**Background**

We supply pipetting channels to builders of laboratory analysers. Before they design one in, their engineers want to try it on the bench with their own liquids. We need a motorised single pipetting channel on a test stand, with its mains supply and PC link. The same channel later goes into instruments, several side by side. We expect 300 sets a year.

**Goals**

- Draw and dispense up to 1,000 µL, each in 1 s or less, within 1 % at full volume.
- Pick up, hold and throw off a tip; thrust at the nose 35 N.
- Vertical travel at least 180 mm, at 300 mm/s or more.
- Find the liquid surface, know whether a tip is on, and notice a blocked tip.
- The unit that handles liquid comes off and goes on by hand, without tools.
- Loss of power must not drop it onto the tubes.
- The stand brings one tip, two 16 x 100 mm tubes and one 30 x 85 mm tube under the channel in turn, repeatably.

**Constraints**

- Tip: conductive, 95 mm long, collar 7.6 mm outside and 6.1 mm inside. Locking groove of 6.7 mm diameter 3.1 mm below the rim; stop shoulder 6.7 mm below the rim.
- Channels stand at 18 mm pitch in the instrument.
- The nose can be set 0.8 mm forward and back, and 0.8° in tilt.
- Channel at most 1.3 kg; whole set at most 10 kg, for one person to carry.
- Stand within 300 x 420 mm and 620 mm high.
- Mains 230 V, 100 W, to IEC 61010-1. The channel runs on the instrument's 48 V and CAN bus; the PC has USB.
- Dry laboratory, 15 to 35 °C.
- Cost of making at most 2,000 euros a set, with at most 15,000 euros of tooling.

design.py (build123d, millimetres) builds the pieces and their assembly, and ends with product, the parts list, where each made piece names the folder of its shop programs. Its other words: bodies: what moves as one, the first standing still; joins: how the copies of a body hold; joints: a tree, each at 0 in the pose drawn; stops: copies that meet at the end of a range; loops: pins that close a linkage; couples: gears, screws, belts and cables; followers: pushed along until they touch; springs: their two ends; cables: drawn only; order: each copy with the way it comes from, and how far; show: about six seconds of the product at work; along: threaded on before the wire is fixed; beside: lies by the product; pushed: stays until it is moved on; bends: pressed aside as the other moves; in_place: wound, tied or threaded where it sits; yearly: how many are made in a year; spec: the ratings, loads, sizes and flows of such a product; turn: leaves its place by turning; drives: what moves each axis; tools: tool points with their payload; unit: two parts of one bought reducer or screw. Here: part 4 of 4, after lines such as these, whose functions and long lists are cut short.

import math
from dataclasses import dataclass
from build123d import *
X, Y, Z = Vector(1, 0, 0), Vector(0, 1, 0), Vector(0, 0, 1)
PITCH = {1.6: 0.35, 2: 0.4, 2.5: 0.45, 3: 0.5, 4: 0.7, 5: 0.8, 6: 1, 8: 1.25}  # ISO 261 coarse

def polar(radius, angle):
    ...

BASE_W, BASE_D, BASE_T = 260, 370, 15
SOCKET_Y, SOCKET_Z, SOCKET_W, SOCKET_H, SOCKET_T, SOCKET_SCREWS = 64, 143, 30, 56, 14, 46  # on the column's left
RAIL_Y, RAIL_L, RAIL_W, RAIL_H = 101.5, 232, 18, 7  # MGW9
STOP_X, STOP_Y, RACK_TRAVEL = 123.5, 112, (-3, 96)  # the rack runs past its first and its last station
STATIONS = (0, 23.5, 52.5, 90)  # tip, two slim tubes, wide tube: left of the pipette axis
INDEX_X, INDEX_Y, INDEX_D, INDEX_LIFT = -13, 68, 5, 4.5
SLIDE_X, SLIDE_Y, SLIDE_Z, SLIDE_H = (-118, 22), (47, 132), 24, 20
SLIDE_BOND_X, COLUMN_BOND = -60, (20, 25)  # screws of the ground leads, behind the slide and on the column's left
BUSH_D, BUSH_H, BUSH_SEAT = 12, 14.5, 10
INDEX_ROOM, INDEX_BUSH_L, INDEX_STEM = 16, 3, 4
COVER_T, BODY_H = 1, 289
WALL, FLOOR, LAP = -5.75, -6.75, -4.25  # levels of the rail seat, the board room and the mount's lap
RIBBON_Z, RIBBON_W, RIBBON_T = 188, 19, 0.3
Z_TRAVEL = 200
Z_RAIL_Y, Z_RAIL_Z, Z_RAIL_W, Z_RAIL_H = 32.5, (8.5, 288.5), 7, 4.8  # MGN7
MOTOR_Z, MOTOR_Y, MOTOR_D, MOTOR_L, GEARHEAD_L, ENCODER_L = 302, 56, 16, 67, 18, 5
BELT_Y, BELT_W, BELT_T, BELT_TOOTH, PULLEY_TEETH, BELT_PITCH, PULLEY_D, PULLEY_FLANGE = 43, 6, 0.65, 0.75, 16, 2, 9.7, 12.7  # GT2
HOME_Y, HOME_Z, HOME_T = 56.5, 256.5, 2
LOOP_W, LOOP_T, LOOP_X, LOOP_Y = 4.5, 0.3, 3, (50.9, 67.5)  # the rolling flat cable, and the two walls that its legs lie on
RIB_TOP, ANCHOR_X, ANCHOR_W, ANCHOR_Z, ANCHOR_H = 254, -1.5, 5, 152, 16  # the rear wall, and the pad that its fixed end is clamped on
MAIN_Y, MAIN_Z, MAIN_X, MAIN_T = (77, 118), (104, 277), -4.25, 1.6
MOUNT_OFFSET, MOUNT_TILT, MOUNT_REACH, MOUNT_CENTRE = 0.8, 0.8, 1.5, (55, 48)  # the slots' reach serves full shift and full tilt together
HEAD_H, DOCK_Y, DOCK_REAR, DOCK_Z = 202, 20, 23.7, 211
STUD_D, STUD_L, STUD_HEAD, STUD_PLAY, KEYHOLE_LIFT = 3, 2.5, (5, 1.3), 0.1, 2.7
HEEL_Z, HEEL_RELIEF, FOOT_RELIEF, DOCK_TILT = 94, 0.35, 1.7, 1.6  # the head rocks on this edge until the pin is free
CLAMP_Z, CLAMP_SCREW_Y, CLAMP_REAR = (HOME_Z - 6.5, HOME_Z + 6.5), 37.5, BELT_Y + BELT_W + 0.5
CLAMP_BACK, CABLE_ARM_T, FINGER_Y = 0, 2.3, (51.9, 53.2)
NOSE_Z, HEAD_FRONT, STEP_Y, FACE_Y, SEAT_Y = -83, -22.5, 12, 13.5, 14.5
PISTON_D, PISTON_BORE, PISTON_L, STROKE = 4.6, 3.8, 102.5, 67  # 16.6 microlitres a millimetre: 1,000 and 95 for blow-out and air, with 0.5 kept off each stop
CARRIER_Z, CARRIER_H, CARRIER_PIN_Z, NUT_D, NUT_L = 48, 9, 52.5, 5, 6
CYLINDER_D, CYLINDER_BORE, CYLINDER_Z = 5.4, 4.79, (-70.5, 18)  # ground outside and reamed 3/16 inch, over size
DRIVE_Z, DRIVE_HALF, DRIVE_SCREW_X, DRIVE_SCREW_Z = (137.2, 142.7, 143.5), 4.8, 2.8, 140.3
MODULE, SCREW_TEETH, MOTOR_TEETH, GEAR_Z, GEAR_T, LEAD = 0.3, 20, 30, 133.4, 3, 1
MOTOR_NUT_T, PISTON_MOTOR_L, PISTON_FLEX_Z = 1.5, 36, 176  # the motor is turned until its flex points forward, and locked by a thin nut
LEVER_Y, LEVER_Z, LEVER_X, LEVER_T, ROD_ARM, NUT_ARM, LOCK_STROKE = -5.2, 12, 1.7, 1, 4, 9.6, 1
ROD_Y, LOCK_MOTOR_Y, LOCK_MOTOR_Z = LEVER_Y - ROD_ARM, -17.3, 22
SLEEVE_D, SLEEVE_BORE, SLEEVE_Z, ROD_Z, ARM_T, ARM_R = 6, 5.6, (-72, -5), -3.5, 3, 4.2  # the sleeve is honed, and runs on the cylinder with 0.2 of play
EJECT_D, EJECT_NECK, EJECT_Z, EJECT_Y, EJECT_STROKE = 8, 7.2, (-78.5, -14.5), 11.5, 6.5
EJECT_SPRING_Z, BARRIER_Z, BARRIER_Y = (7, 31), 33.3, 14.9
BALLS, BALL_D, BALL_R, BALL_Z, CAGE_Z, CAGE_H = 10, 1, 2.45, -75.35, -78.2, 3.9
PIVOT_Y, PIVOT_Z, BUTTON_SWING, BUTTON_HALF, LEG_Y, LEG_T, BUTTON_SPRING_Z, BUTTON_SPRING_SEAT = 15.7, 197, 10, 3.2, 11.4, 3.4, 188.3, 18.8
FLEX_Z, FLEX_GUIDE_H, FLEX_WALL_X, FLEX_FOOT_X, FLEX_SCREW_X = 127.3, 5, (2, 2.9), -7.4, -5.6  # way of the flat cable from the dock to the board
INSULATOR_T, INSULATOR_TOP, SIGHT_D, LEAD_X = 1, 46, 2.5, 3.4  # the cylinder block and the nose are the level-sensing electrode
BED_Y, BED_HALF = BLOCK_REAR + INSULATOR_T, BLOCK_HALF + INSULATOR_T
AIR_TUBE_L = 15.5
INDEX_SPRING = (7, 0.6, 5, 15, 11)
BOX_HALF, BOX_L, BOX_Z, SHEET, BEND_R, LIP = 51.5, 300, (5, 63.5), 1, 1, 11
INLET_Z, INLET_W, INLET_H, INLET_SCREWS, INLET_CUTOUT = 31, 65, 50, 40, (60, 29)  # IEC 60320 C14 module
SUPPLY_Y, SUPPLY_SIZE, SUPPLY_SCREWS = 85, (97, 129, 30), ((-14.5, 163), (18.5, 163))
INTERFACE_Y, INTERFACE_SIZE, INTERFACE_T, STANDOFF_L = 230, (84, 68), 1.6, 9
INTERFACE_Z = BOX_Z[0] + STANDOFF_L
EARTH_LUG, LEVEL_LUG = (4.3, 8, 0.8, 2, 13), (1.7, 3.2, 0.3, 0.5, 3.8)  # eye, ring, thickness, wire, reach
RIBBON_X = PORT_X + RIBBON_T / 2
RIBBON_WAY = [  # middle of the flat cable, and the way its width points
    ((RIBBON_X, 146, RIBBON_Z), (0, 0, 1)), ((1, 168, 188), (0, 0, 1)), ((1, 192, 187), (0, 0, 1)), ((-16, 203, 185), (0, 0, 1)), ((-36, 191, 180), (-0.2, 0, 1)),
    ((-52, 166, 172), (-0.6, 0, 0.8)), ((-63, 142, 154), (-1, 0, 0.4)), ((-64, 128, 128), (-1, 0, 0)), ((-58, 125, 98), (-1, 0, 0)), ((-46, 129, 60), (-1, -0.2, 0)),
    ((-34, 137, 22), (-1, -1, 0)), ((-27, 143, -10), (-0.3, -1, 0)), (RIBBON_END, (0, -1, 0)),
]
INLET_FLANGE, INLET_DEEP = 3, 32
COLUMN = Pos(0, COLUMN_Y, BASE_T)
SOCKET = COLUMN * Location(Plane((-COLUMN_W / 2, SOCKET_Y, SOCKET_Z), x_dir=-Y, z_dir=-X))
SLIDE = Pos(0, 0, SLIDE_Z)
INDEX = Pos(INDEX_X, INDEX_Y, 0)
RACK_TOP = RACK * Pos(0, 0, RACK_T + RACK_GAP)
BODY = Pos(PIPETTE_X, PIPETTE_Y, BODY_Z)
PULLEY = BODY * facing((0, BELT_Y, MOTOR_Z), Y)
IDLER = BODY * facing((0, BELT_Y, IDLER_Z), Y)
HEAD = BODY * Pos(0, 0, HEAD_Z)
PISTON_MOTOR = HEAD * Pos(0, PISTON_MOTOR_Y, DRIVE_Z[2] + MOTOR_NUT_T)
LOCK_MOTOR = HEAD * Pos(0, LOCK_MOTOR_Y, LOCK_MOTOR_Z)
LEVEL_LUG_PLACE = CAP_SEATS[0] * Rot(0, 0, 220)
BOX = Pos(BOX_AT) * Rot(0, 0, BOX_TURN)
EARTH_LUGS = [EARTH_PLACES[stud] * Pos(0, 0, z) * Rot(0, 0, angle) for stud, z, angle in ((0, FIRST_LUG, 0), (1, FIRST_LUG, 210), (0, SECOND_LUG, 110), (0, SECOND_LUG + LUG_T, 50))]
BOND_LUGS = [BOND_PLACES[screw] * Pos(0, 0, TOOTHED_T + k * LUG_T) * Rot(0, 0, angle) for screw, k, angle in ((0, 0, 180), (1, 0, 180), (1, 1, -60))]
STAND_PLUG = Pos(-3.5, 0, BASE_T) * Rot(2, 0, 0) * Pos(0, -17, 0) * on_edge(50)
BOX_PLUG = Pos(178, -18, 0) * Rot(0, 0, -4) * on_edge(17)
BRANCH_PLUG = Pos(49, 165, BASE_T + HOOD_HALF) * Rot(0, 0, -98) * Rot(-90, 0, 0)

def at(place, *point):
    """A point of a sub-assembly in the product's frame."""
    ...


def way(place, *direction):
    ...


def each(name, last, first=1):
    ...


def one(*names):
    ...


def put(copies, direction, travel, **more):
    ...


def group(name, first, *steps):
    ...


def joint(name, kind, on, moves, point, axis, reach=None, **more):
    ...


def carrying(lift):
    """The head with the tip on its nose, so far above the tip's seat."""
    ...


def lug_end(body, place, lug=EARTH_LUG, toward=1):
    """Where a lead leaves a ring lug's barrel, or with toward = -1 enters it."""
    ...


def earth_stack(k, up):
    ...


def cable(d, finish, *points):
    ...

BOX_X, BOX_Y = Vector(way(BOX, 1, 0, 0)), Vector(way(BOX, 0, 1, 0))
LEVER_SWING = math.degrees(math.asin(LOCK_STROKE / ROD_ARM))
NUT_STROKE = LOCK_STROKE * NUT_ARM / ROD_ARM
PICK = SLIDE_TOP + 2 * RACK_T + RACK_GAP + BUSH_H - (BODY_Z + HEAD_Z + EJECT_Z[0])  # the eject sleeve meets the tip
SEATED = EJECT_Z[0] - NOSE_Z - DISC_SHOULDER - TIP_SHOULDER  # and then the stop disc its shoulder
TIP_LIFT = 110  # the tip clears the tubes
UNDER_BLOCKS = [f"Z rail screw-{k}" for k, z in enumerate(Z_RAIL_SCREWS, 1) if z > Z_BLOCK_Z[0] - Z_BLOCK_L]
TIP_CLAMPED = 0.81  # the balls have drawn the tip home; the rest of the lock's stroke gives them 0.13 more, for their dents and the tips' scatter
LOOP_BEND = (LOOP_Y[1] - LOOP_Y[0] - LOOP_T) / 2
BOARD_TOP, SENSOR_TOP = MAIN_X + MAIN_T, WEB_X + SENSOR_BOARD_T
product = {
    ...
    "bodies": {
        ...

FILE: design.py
        "head": one("Chassis", "Housing", "Contact pads", "Button pin", "Button spring", "Cylinder block", "Cylinder", "Air tube", "Piston seal", "Seal cap", "Port tube", "Hose", "Stop disc", "Tip seal", "Ball cage",
                    "Stem seal", "Dock magnet", "Block insulator", "Lever pin", "Lock motor", "Plunger bush", "Eject spring", "Tip sensor", "Drive block", "Piston motor", "Sensor board", "Pressure sensor",
                    "Dock stud", "Piston bush", "Motor nut", "Eject buffer", "Level lug", "Flex guide", "Flex guide screw") + each("Block washer", 2) + each("Spring washer", 2)
        + each("Housing screw", 6) + each("Shoulder washer", 2) + each("Cylinder block screw", 2) + each("Seal cap screw", 2) + each("Screw bearing outer", 3) + each("Drive block screw", 2) + each("Sensor board screw", 2),
        "button": one("Release button"),
        "piston": one("Piston", "Piston plug", "Guide ring", "Piston carrier", "Carrier pin", "Lead nut") + ["Magnet-2"],
        "lead screw": one("Lead screw", "Screw gear", "Gear screw", "Screw spacer", "Lead screw nut") + each("Screw bearing inner", 2),
        "motor gear": one("Piston motor shaft", "Motor gear") + ["Gear screw-2"],
        "lock sleeve": one("Lock sleeve", "Wedge ring", "Lock arm", "Lock arm screw", "Lock rod", "Link pin"),
        "lock lever": one("Lock lever"),
        "lock nut": ["Lock nut-1", "Link pin-2"],
        "lock screw": one("Lock screw", "Lock screw nut") + ["Screw bearing inner-3"],
        "eject sleeve": one("Eject sleeve", "Eject arm", "Eject arm screw", "Eject plunger"),
        **{f"ball {k}": [f"Ball-{k}"] for k in range(1, BALLS + 1)},
    },
    # glue: retaining compound in the seats, silver-filled epoxy from the cylinder block to the air tube, and the feet's and buffers' own adhesive.
    # The threads of the channel, the index knob and the handle get medium thread-locker, but not the stop disc, the screws that carry ground or those of the housing, which it would crack; it has no join here
    "joins": [
        *[[f"{a}-1", f"{b}-1", "press"] for a, b in (
            ("Carrier pin", "Piston carrier"), ("Earth stud", "Box tray"), ("Hose", "Port tube"), ("Hose", "Pressure sensor"), ("Dock pin", "Carriage"))],
        *[[f"{a}-1", f"{b}-1", "glue"] for a, b in (
            ("Cylinder", "Cylinder block"), ("Air tube", "Cylinder"), ("Port tube", "Cylinder block"), ("Wedge ring", "Lock sleeve"), ("Lock arm", "Lock sleeve"), ("Link pin", "Lock rod"),
            ("Eject arm", "Eject sleeve"), ("Piston plug", "Piston"), ("Piston", "Piston carrier"), ("Lead nut", "Piston carrier"), ("Magnet", "Cable arm"),
            ("Spring contacts", "Carriage"), ("Contact pads", "Chassis"), ("Tip sensor", "Chassis"), ("Index bush", "Slide"), ("Ball cage", "Stop disc"),
            ("Plate pin", "Frame"), ("Button pin", "Chassis"), ("Tip bush", "Rack top"), ("Lever pin", "Cylinder block"), ("Dock magnet", "Chassis"), ("Magnet keeper", "Carriage"),
            ("Front bearing outer", "Bearing cheek"), ("Rear bearing outer", "Motor bracket"))],
        ["Screw bearing outer-3", "Cylinder block-1", "glue"], ["Screw bearing inner-3", "Lock screw-1", "glue"],
        ["Link pin-2", "Lock nut-1", "glue"], ["Magnet-2", "Piston carrier-1", "glue"], ["Pressure sensor-1", "Sensor board-1", "solder"],
        ["Earth stud-2", "Box lid-1", "press"], ["Ribbon socket-1", "Main board-1", "solder"], ["Flat cable-1", "Ribbon socket-1", "press"],
        *[[copy, f"{host}-1", how] for copies, host, how in (
            (each("Column dowel", 2), "Base plate", "press"), (each("Bar dowel", 2), "Column", "press"), (each("Mount dowel", 2), "Channel bar", "press"),
            (each("Screw bearing outer", 2), "Drive block", "glue"), (each("Clinch nut", 7), "Box tray", "press"), (["Clinch nut-8"], "Box lid", "press"),
            (each("Standoff", 4), "Box tray", "press"), (each("Foot", 4), "Box tray", "glue"), (each("Buffer", 2), "Frame", "glue"),
            (each("Slim tube", 2) + one("Wide tube"), "Rack floor", "rests")) for copy in copies],
    ],

    "joints": [
        joint("rack", "slide", "stand", "rack", [0, RAIL_Y, BASE_T + RAIL_H], X, list(RACK_TRAVEL), after={"tip": TIP_LIFT, "index": INDEX_LIFT}, holds_by=one("Index pin", "Base plate")),
        joint("index", "slide", "rack", "index pin", at(INDEX, 0, 0, SLIDE_Z), Z, [0, INDEX_LIFT]),
        joint("tip", "slide", "stand", "tip", at(RACK_TOP, 0, 0, BUSH_H), Z, [0, TIP_LIFT], comes_out=True),
        joint("mount", "turn-slide", "stand", "body", at(BODY, 0, *MOUNT_CENTRE), Y, {"slide": [-MOUNT_OFFSET, MOUNT_OFFSET], "turn": [-MOUNT_TILT, MOUNT_TILT]}, about=list(X), holds_by=one("Mount screw", "Mount")),
        # The whole stroke is free over the wide tube, with no tip on; over the tip station the nose seats in the tip
        joint("z", "slide", "body", "carriage", at(BODY, WALL + Z_RAIL_H, Z_RAIL_Y, HOME_Z), Z, [-Z_TRAVEL, 0]),
        joint("pulley", "hinge", "body", "pulley", at(PULLEY, 0, 0, 0), Y),
        joint("idler", "hinge", "body", "idler", at(IDLER, 0, 0, 0), Y),
        # With the button pressed, the head's top tips forward off the pin and the stud rises to the keyhole's eye, where the head is taken off forward
        joint("head off", "turn-slide", "carriage", "head", at(HEAD, 0, DOCK_Y, HEEL_Z), Z, {"slide": [0, KEYHOLE_LIFT], "turn": [0, DOCK_TILT]}, about=list(X),
              after={"release": BUTTON_SWING, "head off.turn": DOCK_TILT}, holds_by=one("Release button", "Carriage")),
        joint("release", "hinge", "head", "button", at(HEAD, 0, PIVOT_Y, PIVOT_Z), X, [0, BUTTON_SWING]),
        joint("piston", "slide", "head", "piston", at(HEAD, 0, 0, CARRIER_Z), Z, [0, STROKE]),
        joint("lead screw", "hinge", "head", "lead screw", at(HEAD, 0, 0, DRIVE_Z[0]), Z),
        joint("piston motor", "hinge", "head", "motor gear", at(PISTON_MOTOR, 0, 0, 0), Z),
        joint("tip lock", "slide", "head", "lock sleeve", at(HEAD, 0, 0, SLEEVE_Z[1]), -Z, [0, LOCK_STROKE]),
        joint("lock lever", "hinge", "head", "lock lever", at(HEAD, LEVER_X, LEVER_Y, LEVER_Z), X, [0, LEVER_SWING]),
        joint("lock nut", "slide", "head", "lock nut", at(HEAD, 0, LOCK_MOTOR_Y, LEVER_Z), -Z, [0, NUT_STROKE]),
        joint("lock screw", "hinge", "head", "lock screw", at(LOCK_MOTOR, 0, 0, 0), Z),
        joint("eject", "slide", "head", "eject sleeve", at(HEAD, 0, 0, EJECT_Z[1]), Z, [0, EJECT_STROKE]),
        *[joint(f"ball {k + 1}", "slide", "head", f"ball {k + 1}", at(HEAD, *polar(BALL_R, 360 * k / BALLS), BALL_Z), (*polar(1, 360 * k / BALLS), 0), [0, 0.37]) for k in range(BALLS)],
    ],
    "stops": [{"joint": name, "at": value, "between": pair} for name, value, pair in (
        ("rack", RACK_TRAVEL[0], ["Rack block-1", "Stop screw-1"]), ("rack", RACK_TRAVEL[1], ["Rack block-2", "Stop screw-2"]),
        ("index", 0, one("Index pin", "Index bush")), ("index", INDEX_LIFT, one("Index pin", "Slide")),
        ("z", -Z_TRAVEL, ["Carriage-1", "Buffer-1"]), ("z", 0, ["Carriage-1", "Buffer-2"]),
        ("release", 0, one("Release button", "Chassis")), ("release", BUTTON_SWING, one("Release button", "Chassis")),
        ("piston", 0, one("Carrier pin", "Chassis")), ("piston", STROKE, one("Carrier pin", "Chassis")),
        ("tip lock", 0, one("Wedge ring", "Air tube")), ("tip lock", LOCK_STROKE, one("Wedge ring", "Stop disc")),
        ("eject", 0, one("Eject plunger", "Eject buffer")), ("eject", EJECT_STROKE, one("Eject plunger", "Cylinder block")))],
    "loops": [{"type": "slot", "between": [body, "lock lever"], "at": at(HEAD, LEVER_X + LEVER_T / 2, LEVER_Y - reach, LEVER_Z), "axis": list(X), "along": list(Y)}
              for body, reach in (("lock sleeve", ROD_ARM), ("lock nut", NUT_ARM))],
    "couples": [
        {"follows": "pulley", "drive": "z", "ratio": -360 / (PULLEY_TEETH * BELT_PITCH), "between": one("Pulley", "Belt clamp"), "belt": "Belt-1"},
        {"follows": "idler", "drive": "pulley", "between": one("Idler", "Pulley"), "belt": "Belt-1"},
        {"follows": "lead screw", "drive": "piston", "ratio": -360 / LEAD, "between": one("Lead screw", "Lead nut"), "unit": True},
        {"follows": "piston motor", "drive": "lead screw", "ratio": -SCREW_TEETH / MOTOR_TEETH, "between": one("Motor gear", "Screw gear")},
        {"follows": "lock screw", "drive": "lock nut", "ratio": 360 / PITCH[2], "between": one("Lock screw", "Lock nut")},
    ],
    "followers": [{"joint": f"ball {k}", "between": [f"Ball-{k}", "Wedge ring-1"], "pushed": True} for k in range(1, BALLS + 1)],
    "springs": [
        {"copy": "Index spring-1", "from": ["index pin", at(INDEX * SLIDE, 0, 0, INDEX_ROOM - INDEX_SPRING[4])], "to": ["rack", at(INDEX * SLIDE, 0, 0, INDEX_ROOM)]},
        {"copy": "Eject spring-1", "from": ["eject sleeve", at(HEAD, 0, EJECT_Y, EJECT_SPRING_Z[0])], "to": ["head", at(HEAD, 0, EJECT_Y, EJECT_SPRING_Z[1])]},
        {"copy": "Button spring-1", "from": ["button", at(HEAD, 0, LEG_Y, BUTTON_SPRING_Z)], "to": ["head", at(HEAD, 0, BUTTON_SPRING_SEAT, BUTTON_SPRING_Z)]},
    ],
    "bends": [one("Flat cable", "Stand socket")],  # its end is plugged into the socket, and it flexes when the mount is set
    # Z: 11 mNm x 21 x 0.8 on a pitch radius of 5.1 gives 36 N; 350 mm/s takes 13,800 rpm. There is no brake: without power a relay shorts the motor, and the head can at worst creep.
    # Piston: 2.2 mNm x 4 x 0.85 / 1.5 on a lead of 1 at 0.45 gives 14 N.
    # Tip lock: 6.9 mNm on M2 at 0.24, x 2.4 x 0.8, could give 50 N. It closes on the tip until its shunt reads the rated force, and opens by its encoder's count; a count that reaches the stop means that no tip is clamped.
    "drives": [
        {"joint": "z", "by": one("Z motor", "Z motor shaft"), "rated": 35, "peak": 60, "speed": 350},
        {"joint": "piston", "by": one("Piston motor", "Piston motor shaft"), "rated": 13, "peak": 25, "speed": 86},
        {"joint": "tip lock", "by": one("Lock motor", "Lock screw"), "rated": 28, "peak": 33, "speed": 0.9},
    ],
    "tools": [{"on": "Stop disc-1", "at": at(HEAD, 0, 0, NOSE_Z), "payload_kg": 0.002}],
    # Mains, 230 V 1 A: C14 inlet, fuse and rocker switch, which cuts all drives; earth to the stud and the supply.
    # 48 V 2.3 A: supply, interface board, D-sub cable, stand socket, flat cable, main board (1.8 A at most), with CAN beside it.
    # The bus has 120 ohms at each end: on the interface board, and behind a switch of the main board that is closed in the last channel only.
    # Z motor, 48 V 1 A peak, and its encoder: three half bridges and a timer of the main board, by the coloured leads; a relay there shorts its phases when unpowered. Home switch: an input of the main board, by its lead.
    # 9 V 1.2 A: step-down converter of the main board, resettable fuse of 1.5 A, cable loop, spring contacts, sensor board, with a serial line beside it.
    # Piston motor, 9 V 1 A peak, and its encoder: DRV8313 and a timer of the sensor board, by its flex, three ways a phase.
    # Lock motor, 9 V 0.1 A, and its encoder: DRV8837 over a shunt, and two inputs of the sensor board, by a red, a black and a four-core lead.
    # 3.3 V 0.1 A: a regulator on each board, for controllers, encoders, Hall switches, pressure sensor and tip sensor; on the motor plugs it feeds the encoders only.
    # Level sensing: FDC1004 of the sensor board, behind 1 k, an ESD diode and a bleed; screened yellow lead, lug on the seal cap, insulated cylinder block, cylinder, stop disc, conductive tip.
    # Its ground: the plated screw holes of the boards bond head chassis, frame and supply box, and green leads bond column and slide. These threads and seats are masked from the anodising.
    # The piston touches neither that electrode nor the chassis; it adds 3 pF at stroke 0, where the level is sought, and 13 pF at full stroke.
    "cables": [
        cable(6.5, "#cfc8b4 plastic", ("stand", at(STAND_PLUG, 0, 0, 42), way(STAND_PLUG, 0, 0, 1)), *[("stand", list(point)) for point in (
            (8, 41, 48), (31, 44, 69), (63, 45, 80), (96, 43, 82), (129, 38, 76), (158, 26, 61), (175, 12, 40), (170, -6, 22), (157, -30, 10), (125, -50, 4), (82, -46, 4), (40, -22, 12), (10, 6, 30), (12, 28, 56),
            (33, 37, 78), (65, 40, 90), (96, 41, 95), (133, 40, 92), (165, 34, 81), (187, 22, 63), (192, 8, 48), (186, -10, 34), (163, -32, 20), (124, -42, 11), (83, -36, 9), (45, -18, 19), (19, 4, 35), (14, 32, 48),
            (30, 50, 69), (60, 55, 80), (91, 56, 84), (129, 54, 80), (160, 52, 68), (178, 52, 46), (180, 40, 22))], ("stand", at(BOX_PLUG, -3, 0, 42), way(BOX_PLUG, 0, 0, -1))),
        cable(5, "#cfc8b4 plastic", ("stand", at(BRANCH_PLUG, 0, 0, 40), way(BRANCH_PLUG, 0, 0, 1)), *[("stand", list(point)) for point in ((110, 152, 21), (138, 138, 19), (162, 124, 12), (175, 98, 6), (184, 58, 8))],
              ("stand", at(BOX_PLUG, 4, 0, 42), way(BOX_PLUG, 0, 0, -1))),
        *[cable(1, colour, ("body", at(BODY, x, 121 + k, MOTOR_Z - MOTOR_D / 2)), ("body", at(BODY, x, 127 + k, BODY_H)), ("body", at(BODY, x, 127 + k, BODY_H - 9)), ("body", at(BODY, x, 124 + k, 266)), ("body", at(BODY, BOARD_TOP + 3, 113, 258 - 2 * k - x / 2)))
          for colour, x, k in (("white plastic", 0, 0), ("red plastic", 1.5, 1.2), ("blue plastic", 0, 2.4), ("green plastic", 1.5, 3.6))],
        cable(1.4, "black plastic", *[("body", at(BODY, *point)) for point in ((3.5, 123, MOTOR_Z - MOTOR_D / 2 + 0.8), (3.8, 129, BODY_H), (3.8, 129, BODY_H - 9), (3.8, 125, 263), (BOARD_TOP + 3, 116, 250))]),  # Z encoder
        *[cable(0.1, "white plastic", *[("body", at(BODY, *(Vector(point) + Vector(wide) * side))) for point, wide in [((RIBBON_X, MAIN_Y[1] - 4, RIBBON_Z), Z), *RIBBON_WAY]]) for side in (-1, 1)],  # cores of the flat cable
        cable(1.2, "grey plastic", *[("body", at(BODY, x, y, HOME_Z + 1)) for x, y in ((-4.4, HOME_Y + 3), (-4.4, 69), (-0.5, 75.5), (BOARD_TOP + 2, 79))]),
        *[cable(0.25, "white plastic", *[("carriage", at(BODY, x, y, HOME_Z + z + rise)) for x, y, z in (
            (-0.12, DOCK_REAR + 1, 0), (-0.12, 34, 0), (-0.12, 42, 0), (-0.12, CLAMP_REAR, 0), (0, LOOP_Y[0] + 0.3, 0), (1.2, FINGER_Y[0] - 0.3, 0.5), (LOOP_X + rise, FINGER_Y[0] - 0.3, 3.5), (LOOP_X + rise, FINGER_Y[0] - 0.4, 6.5))],
                *[("body", at(BODY, x, y, z)) for x, y, z in (
                    (LOOP_X + rise, sum(LOOP_Y) / 2, CLAMP_Z[1] + 2 + LOOP_BEND), (LOOP_X + rise, LOOP_Y[1] - 0.5, CLAMP_Z[1] + 1), (LOOP_X + rise, LOOP_Y[1] - 0.4, RIB_TOP - 10), (LOOP_X + rise, LOOP_Y[1] - 0.4, ANCHOR_Z + 14),
                    (LOOP_X + rise, LOOP_Y[1] - 0.4, ANCHOR_Z + 4), (0, LOOP_Y[1] - 0.9, ANCHOR_Z + rise), (ANCHOR_X - 0.12, LOOP_Y[1], ANCHOR_Z + rise), (ANCHOR_X - 0.12, LOOP_Y[1] + ANCHOR_W, ANCHOR_Z + rise),
                    (BOARD_TOP + 1, 79, ANCHOR_Z + rise))]) for rise in (-0.5, 0.5)],
        *[cable(0.3, "#c88a3c plastic", *[("head", at(HEAD, x, y, FLEX_Z + rise)) for x, y in (
            (0.8, SEAT_Y), (0.9, 12.4), (1.85, 8.7), (2.85, 5), (FLEX_WALL_X[1] + 0.2, 2.5), (FLEX_WALL_X[1] + 0.2, 0), (FLEX_WALL_X[1] + 0.2, -2.7), (2.2, -4.4), (SENSOR_TOP + 1, -6.5))]) for rise in (-1, 1)],
        *[cable(0.3, "#c88a3c plastic", *[("head", at(HEAD, x, y, PISTON_FLEX_Z + rise)) for x, y in ((1, 2.6), (1, -2), (SENSOR_TOP + 1, -6.5))]) for rise in (-1, 1)],
        *[cable(d, colour, *[("head", at(HEAD, x, LOCK_MOTOR_Y + aside, z)) for x, z in ((1, 48), (1, 54), (SENSOR_TOP + 1.5, 68))])
          for d, colour, aside in ((0.6, "red plastic", -1), (0.6, "black plastic", 0), (1, "grey plastic", 1.2))],  # lock motor and its encoder
        cable(0.6, "grey plastic", *[("head", at(HEAD, *point)) for point in ((1.7, BED_Y + 0.8, BARRIER_Z + 1), (LEAD_X, BED_Y + 0.8, 38), (LEAD_X, BED_Y + 0.8, 45), (LEAD_X, BED_Y - 1, 47.3), (LEAD_X, 14.5, 47.3), (3, 11.5, 46.9), (2.9, 5, 46.3), (2.9, -3, 46.3), (2.6, -6, 52), (1.8, -6.4, 60), (SENSOR_TOP + 1, -8.4, 63.5))]),
        cable(0.5, "yellow plastic", lug_end("head", LEVEL_LUG_PLACE, LEVEL_LUG), *[("head", at(HEAD, *point)) for point in (
            (-3.1, 2.2, 45.55), (-3.1, 0, 45.5), (-2.4, -2.2, 45.5), (-0.6, -3.6, 45.6), (1.2, -5, 47), (1.7, -5.2, 53), (0.6, -5.6, 60), (SENSOR_TOP + 1, -7.4, 63.5))]),
        # Ground leads from the stand's socket to the column, and from there in a slack bow to the slide
        cable(2, "green plastic", ("stand", at(SOCKET, 0, -SOCKET_H / 2, 3)), ("stand", at(COLUMN, -15.5, SOCKET_Y - 2, 90)), ("stand", at(COLUMN, -15.5, 36, 54)), lug_end("stand", BOND_LUGS[2], toward=-1)),
        cable(2, "green plastic", lug_end("stand", BOND_LUGS[1]), *[("stand", list(point)) for point in ((-17, 178, 36), (-32, 172, 20), (-65, 172, 17), (-88, 160, 19))],
              ("rack", [SLIDE_BOND_X - 24, SLIDE_Y[1] + 7, 31]), lug_end("rack", BOND_LUGS[0], toward=-1)),
        # The leads to the lid are long enough to lay it beside the tray. The inlet's earth has the first nut of the tray's stud to itself
        *[cable(2, colour, *[("stand", at(BOX, x + aside, y, z)) for aside, y, z in ((0, INLET_DEEP, INLET_Z), (4, 46, 28), (26, 52, 20), (32, 64, 38), (18, 72, 52), (2, 84, 44), (0, SUPPLY_Y + 7, BOX_Z[0] + SHEET + 18))])
          for colour, x in (("brown plastic", 10), ("blue plastic", 1))],
        cable(2, "green plastic", *[("stand", at(BOX, *point)) for point in ((-20, INLET_DEEP, INLET_Z), (-18, 48, 36), (-8, 66, 46), (-4, 76, 28), (-6, 64, 14), (-16, 58, 9))], lug_end("stand", EARTH_LUGS[0], toward=-1)),
        cable(2, "green plastic", lug_end("stand", EARTH_LUGS[1]), *[("stand", at(BOX, *point)) for point in ((-18, 52, 58), (-32, 72, 54), (-43, 80, 36), (-42, 77, 18))], lug_end("stand", EARTH_LUGS[2], toward=-1)),
        cable(2, "green plastic", lug_end("stand", EARTH_LUGS[3]), *[("stand", at(BOX, *point)) for point in ((-22, 73, 17), (-14, 82, 30), (-8, SUPPLY_Y + 7, BOX_Z[0] + SHEET + 18))]),
        *[cable(2, colour, *[("stand", at(BOX, x, y, z)) for y, z in ((SUPPLY_Y + 7, BOX_Z[0] + SHEET + 18), (SUPPLY_Y + 9, 36), (SUPPLY_Y + 30, 42), (205, 42), (222, 30), (INTERFACE_Y + 4, INTERFACE_Z + 6))])
          for colour, x in (("red plastic", -22), ("black plastic", -17))],
    ],
    # The slack belt is laid round the idler and slipped over the pulley before the front cheek goes on.
    # The lead screw's lower bearing is bonded home first. With the nut tight, the upper one's bond cures under a 4 N weight on its outer ring, which leaves the screw no end play.
    # The piston goes into the cylinder before its seal, and is bonded into its carrier once both blocks are screwed to the chassis.
    # "threaded": the flat cable and the hose are pushed home; "opened": an O-ring is stretched over
    "order": [
        {"put": one("Base plate")}, put(each("Column dowel", 2), Z, 20), put("Column", Z, 20), put(each("Column bolt", 2), -Z, 30), put(each("Column screw", 2), -Y, 10),
        put(each("Bar dowel", 2), Z, 10), put("Channel bar", Z, 20), put(each("Bar bolt", 2), Z, 25), put(each("Mount dowel", 2), Z, 10), put("Stand socket", -X, 20), put(each("Socket screw", 2), -X, 25),
        *[put([copy], -X, 15) for copy in ("Bonding washer-2", "Bonding lug-2", "Bonding lug-3", "Bonding screw-2")],
        put("Rack rail", Z, 15), put(each("Rack rail screw", 8), Z, 15), put(["Rack block-1"], -X, 50), put(["Rack block-2"], X, 150), put(each("Stop screw", 2), Z, 20),
        group("slide", "Slide", put("Index spring", -Z, 25), put("Index pin", -Z, 45), put("Index bush", -Z, 25), put("Handle", -Y, 15),
              put("Earthing screw", Z, 25), put(each("Stud washer", 2), Z, 10), put(each("Ball stud", 2), Z, 15), *[put(name, Y, 15) for name in ("Bonding washer", "Bonding lug", "Bonding screw")]),
        put("@slide", Z, 30), put(each("Slide screw", 8), Z, 25),
        group("rack back", "Rack floor", put("Rack back", Z, 10), put(each("Floor screw", 4, 3), -Z, 15)),
        put("@rack back", Z, 30), put(each("Floor screw", 2), Z, 15), put("Index knob", Z, 12),
        group("rack top", "Rack top", put("Tip bush", Z, 10)), put("@rack top", Z, 10), put(each("Top screw", 2), Z, 15),
        put(each("Slim tube", 2) + one("Wide tube", "Tip"), Z, 100),
        group("body", "Frame", put(each("Buffer", 2), X, 15),
              put(one("Z rail") + each("Z block", 2), X, 20), put(each("Z rail nut", 2), -X, 10),
              put([copy for copy in each("Z rail screw", 19) if copy not in UNDER_BLOCKS], X, 20), put(UNDER_BLOCKS, X, 20, aside={copy: [0, 0, -120] for copy in each("Z block", 2)}),
              group("z drive", "Motor bracket", put("Jack screw", Z, 25), put(one("Rear bearing outer", "Rear bearing inner"), Y, 10),
                    put(one("Z motor", "Z encoder", "Z motor shaft"), Y, 30), put(each("Z motor screw", 3), -Y, 30), put("Pulley", -Y, 20), put("Pulley set screw", X, 10),
                    group("belt", one("Idler", "Idler bearing inner"), {"put": one("Belt"), "in_place": "wound"}), put("@belt", -Y, 20),
                    group("cheek", "Bearing cheek", put(one("Front bearing outer", "Front bearing inner"), Y, 10)), put("@cheek", -Y, 10), put(each("Cheek screw", 2), -X, 10)),
              put("@z drive", X, 25), put("Idler spacer", X, 15), put("Idler axle", Y, 20), put("Idler clip", X, 15), put("Axle screw", X, 10), put(each("Bracket screw", 2), X, 20),
              group("belt clamp", "Belt clamp", put("Cable arm", -X, 10), put(each("Cable arm screw", 2) + one("Magnet"), -X, 10)),
              {"put": ["@belt clamp"], "path": [[0, 8, 0], [0, 0, -130], [0, 8, 0], [15, 0, 0]]}, {"put": one("Home switch"), "path": [[0, 4, 0], [20, 0, 0]]}, put("Switch screw", X, 20),
              group("carriage", "Carriage", put("Dock pin", -Y, 15), put("Spring contacts", -Y, 10), put("Magnet keeper", -Y, 10)),
              put("@carriage", X, 25), put(each("Carriage screw", 10), X, 10), put("Cable clamp", X, 15), put(each("Cable clamp screw", 2), X, 15),
              group("main board", "Main board", put("Ribbon socket", X, 6)), put("@main board", X, 20), put(each("Main board screw", 6), X, 20), {"put": one("Flat cable"), "in_place": "threaded"}, put("Connector block", X, 20), put(each("Connector screw", 2), -X, 15),
              group("cover", "Side cover", put("Cable guide", -X, 10), put(each("Guide screw", 4), X, 10)), put("@cover", X, 15), put(each("Cover screw", 6), X, 10),
              put("Plate pin", X, 15), put("Mount", X, 25), put("Clamp plate", X, 10), put(each("Mount screw", 3), X, 20)),
        put("@body", Z, 30), put(each("Channel screw", 4), -Z, 25),
        group("head", "Chassis", put("Contact pads", Y, 10), put("Dock magnet", Y, 10), put("Dock stud", Y, 10), put("Tip sensor", -Y, 10), put("Block insulator", -Y, 10), put("Flex guide", -Y, 10), put("Flex guide screw", -Y, 25),
              group("pump", "Cylinder block", put("Port tube", -Y, 25),
                    group("cylinder", "Cylinder", put("Air tube", -Z, 20)), put("@cylinder", -Z, 40),
                    group("piston", "Piston plug", put("Guide ring", Z, 8), put("Piston", Z, 8)), put("@piston", Z, 105),
                    put("Piston seal", Z, 15), put("Piston bush", Z, 15), put("Seal cap", Z, 15), put("Level lug", Z, 15), put(each("Seal cap screw", 2), Z, 15),
                    group("lock nut", "Lock nut", put(["Link pin-2"], X, 6)), put("@lock nut", X, 10), put(one("Lock motor", "Lock screw"), Z, 40),
                    put(["Screw bearing outer-3", "Screw bearing inner-3"], -Z, 10), put("Lock screw nut", -Z, 10),
                    put("Lock rod", -Z, 30), put("Link pin", X, 8), put("Lock lever", X, 6), put("Lever pin", X, 10),
                    put("Eject spring", -Z, 35), put("Eject plunger", -Z, 35), put("Eject buffer", -Z, 25), put("Plunger bush", -Z, 25),
                    group("lock sleeve", "Lock sleeve", put("Lock arm", Z, 6), put("Wedge ring", -Z, 6)), put("@lock sleeve", -Z, 80), put("Lock arm screw", -Z, 10),
                    group("coupler", "Stop disc", put("Ball cage", Z, 18), *[put([f"Ball-{k + 1}"], (*polar(1, 360 * k / BALLS), 0), 5) for k in range(BALLS)],
                          {"put": one("Tip seal", "Stem seal"), "in_place": "opened"}), put("@coupler", -Z, 18),
                    group("eject sleeve", "Eject sleeve", put("Eject arm", Z, 6)), put("@eject sleeve", -Z, 75), put("Eject arm screw", -Z, 10),
                    group("piston drive", "Drive block", put(["Screw bearing outer-1", "Screw bearing inner-1"], -Z, 6), put("Screw spacer", Z, 8), put(["Screw bearing outer-2", "Screw bearing inner-2"], Z, 6),
                          group("lead screw", one("Lead screw", "Lead nut"), put("Screw gear", Z, 20), put("Gear screw", X, 6)), put("@lead screw", -Z, 15), put("Lead screw nut", Z, 6),
                          group("piston motor", one("Piston motor", "Piston motor shaft"), put("Motor nut", -Z, 16)), put("@piston motor", Z, 18), put("Motor gear", -Z, 10), put(["Gear screw-2"], X, 6),
                          group("carrier", "Piston carrier", put("Carrier pin", Y, 10), put(["Magnet-2"], -Y, 5)), put("@carrier", -Z, 12)),
                    put("@piston drive", Z, 15)),
              put("@pump", -Y, 15), put(each("Shoulder washer", 2), Y, 10), put(each("Block washer", 2), Y, 10), put(each("Spring washer", 2), Y, 10), put(each("Cylinder block screw", 2) + each("Drive block screw", 2), Y, 15),
              group("sensor board", "Sensor board", put("Pressure sensor", X, 6)), put("@sensor board", X, 12), put(each("Sensor board screw", 2), X, 8), {"put": one("Hose"), "in_place": "threaded"}),
        {"put": ["@head"], "turn": {"at": at(HEAD, 0, DOCK_Y, HEEL_Z), "axis": list(X), "angle": DOCK_TILT}, "path": [[0, *polar(KEYHOLE_LIFT, 90 + DOCK_TILT)], [0, -20, 0]]},
        put("Button spring", -Y, 10), put("Release button", Z, 25), put("Button pin", X, 20), put("Housing", -Y, 45), put(each("Housing screw", 6), -Y, 40),
        group("box", "Box tray", put(each("Clinch nut", 3), BOX_X, 10), put(each("Clinch nut", 6, 4), -BOX_X, 10), put(["Clinch nut-7"], BOX_Y, 10), put(each("Standoff", 4) + one("Earth stud"), -Z, 20), put(each("Foot", 4), -Z, 10),
              put("Contact washer", Z, 18), put("Earth lug", Z, 18), *earth_stack(1, Z), put(["Earth lug-3"], Z, 18), put(["Earth lug-4"], Z, 18), *earth_stack(3, Z), put("Power supply", Z, 70), put(each("Supply screw", 2), -Z, 10),
              {"put": one("Interface board"), "path": [list(BOX_Y * -10), [0, 0, 70]]}, put(each("Interface screw", 4), Z, 15),
              group("lid", "Box lid", put(["Clinch nut-8"], BOX_Y, 10), put(["Earth stud-2"], Z, 20), put(["Contact washer-2"], -Z, 18), put(["Earth lug-2"], -Z, 18), *earth_stack(2, -Z),
                    put("Mains inlet", -BOX_Y, 40), put(["Inlet screw-2"], -BOX_Y, 15)),
              put("@lid", Z, 70), put(["Inlet screw-1"], -BOX_Y, 15), put(each("Lid screw", 3), -BOX_X, 10), put(each("Lid screw", 6, 4), BOX_X, 10)),
        put("@box", Z, 30), put(each("Plug", 2) + one("Branch plug"), Z, 40),
    ],
    "show": [
        {"move": {"z": PICK}, "seconds": 0.6},
        {"move": {"z": PICK + SEATED, "eject": -SEATED}, "seconds": 0.2},
        {"move": {"tip lock": TIP_CLAMPED}, "seconds": 0.2},
        {"move": {**carrying(TIP_LIFT), "index": INDEX_LIFT}, "seconds": 0.5},
        {"move": {"rack": STATIONS[3]}, "seconds": 0.5},
        {"move": {**carrying(20), "index": 0}, "seconds": 0.4},
        {"move": {"piston": STROKE}, "seconds": 0.7},
        {"move": {**carrying(TIP_LIFT), "index": INDEX_LIFT}, "seconds": 0.4},
        {"move": {"rack": STATIONS[2]}, "seconds": 0.3},
        {"move": {**carrying(40), "index": 0}, "seconds": 0.3},
        {"move": {"piston": 0}, "seconds": 0.7},
        {"move": {**carrying(TIP_LIFT), "index": INDEX_LIFT}, "seconds": 0.3},
        {"move": {"rack": 0}, "seconds": 0.3},
        {"move": {**carrying(0), "index": 0}, "seconds": 0.4},
        {"move": {"tip lock": 0}, "seconds": 0.2},
        {"move": {"z": PICK, "eject": 0}, "seconds": 0.2},
        {"move": {"z": 0}, "seconds": 0.5},
    ],
    "beside": one("Box tray"),  # the supply box stands on its own feet
    "spec": {
        "grams": 8800, "volts": 230, "watts": 100,  # the mass is an estimate: 1.1 kg for the channel, and stand, box and plugs as drawn
        "loads": [{"on": "Stop disc-1", "newtons": 35, "way": list(Z)}, {"on": "Tip bush-1", "newtons": 35, "way": list(-Z)}],  # the rated thrust of the nose
        "flows": [{"of": "air", "bar": 0.3, "in": at(HEAD, 0, 0, NOSE_Z + 1), "out": at(HEAD, 0, 0, CYLINDER_Z[0] + AIR_TUBE_L + 5), "open": {"piston": STROKE}, "bore": 0.9}],
    },
}
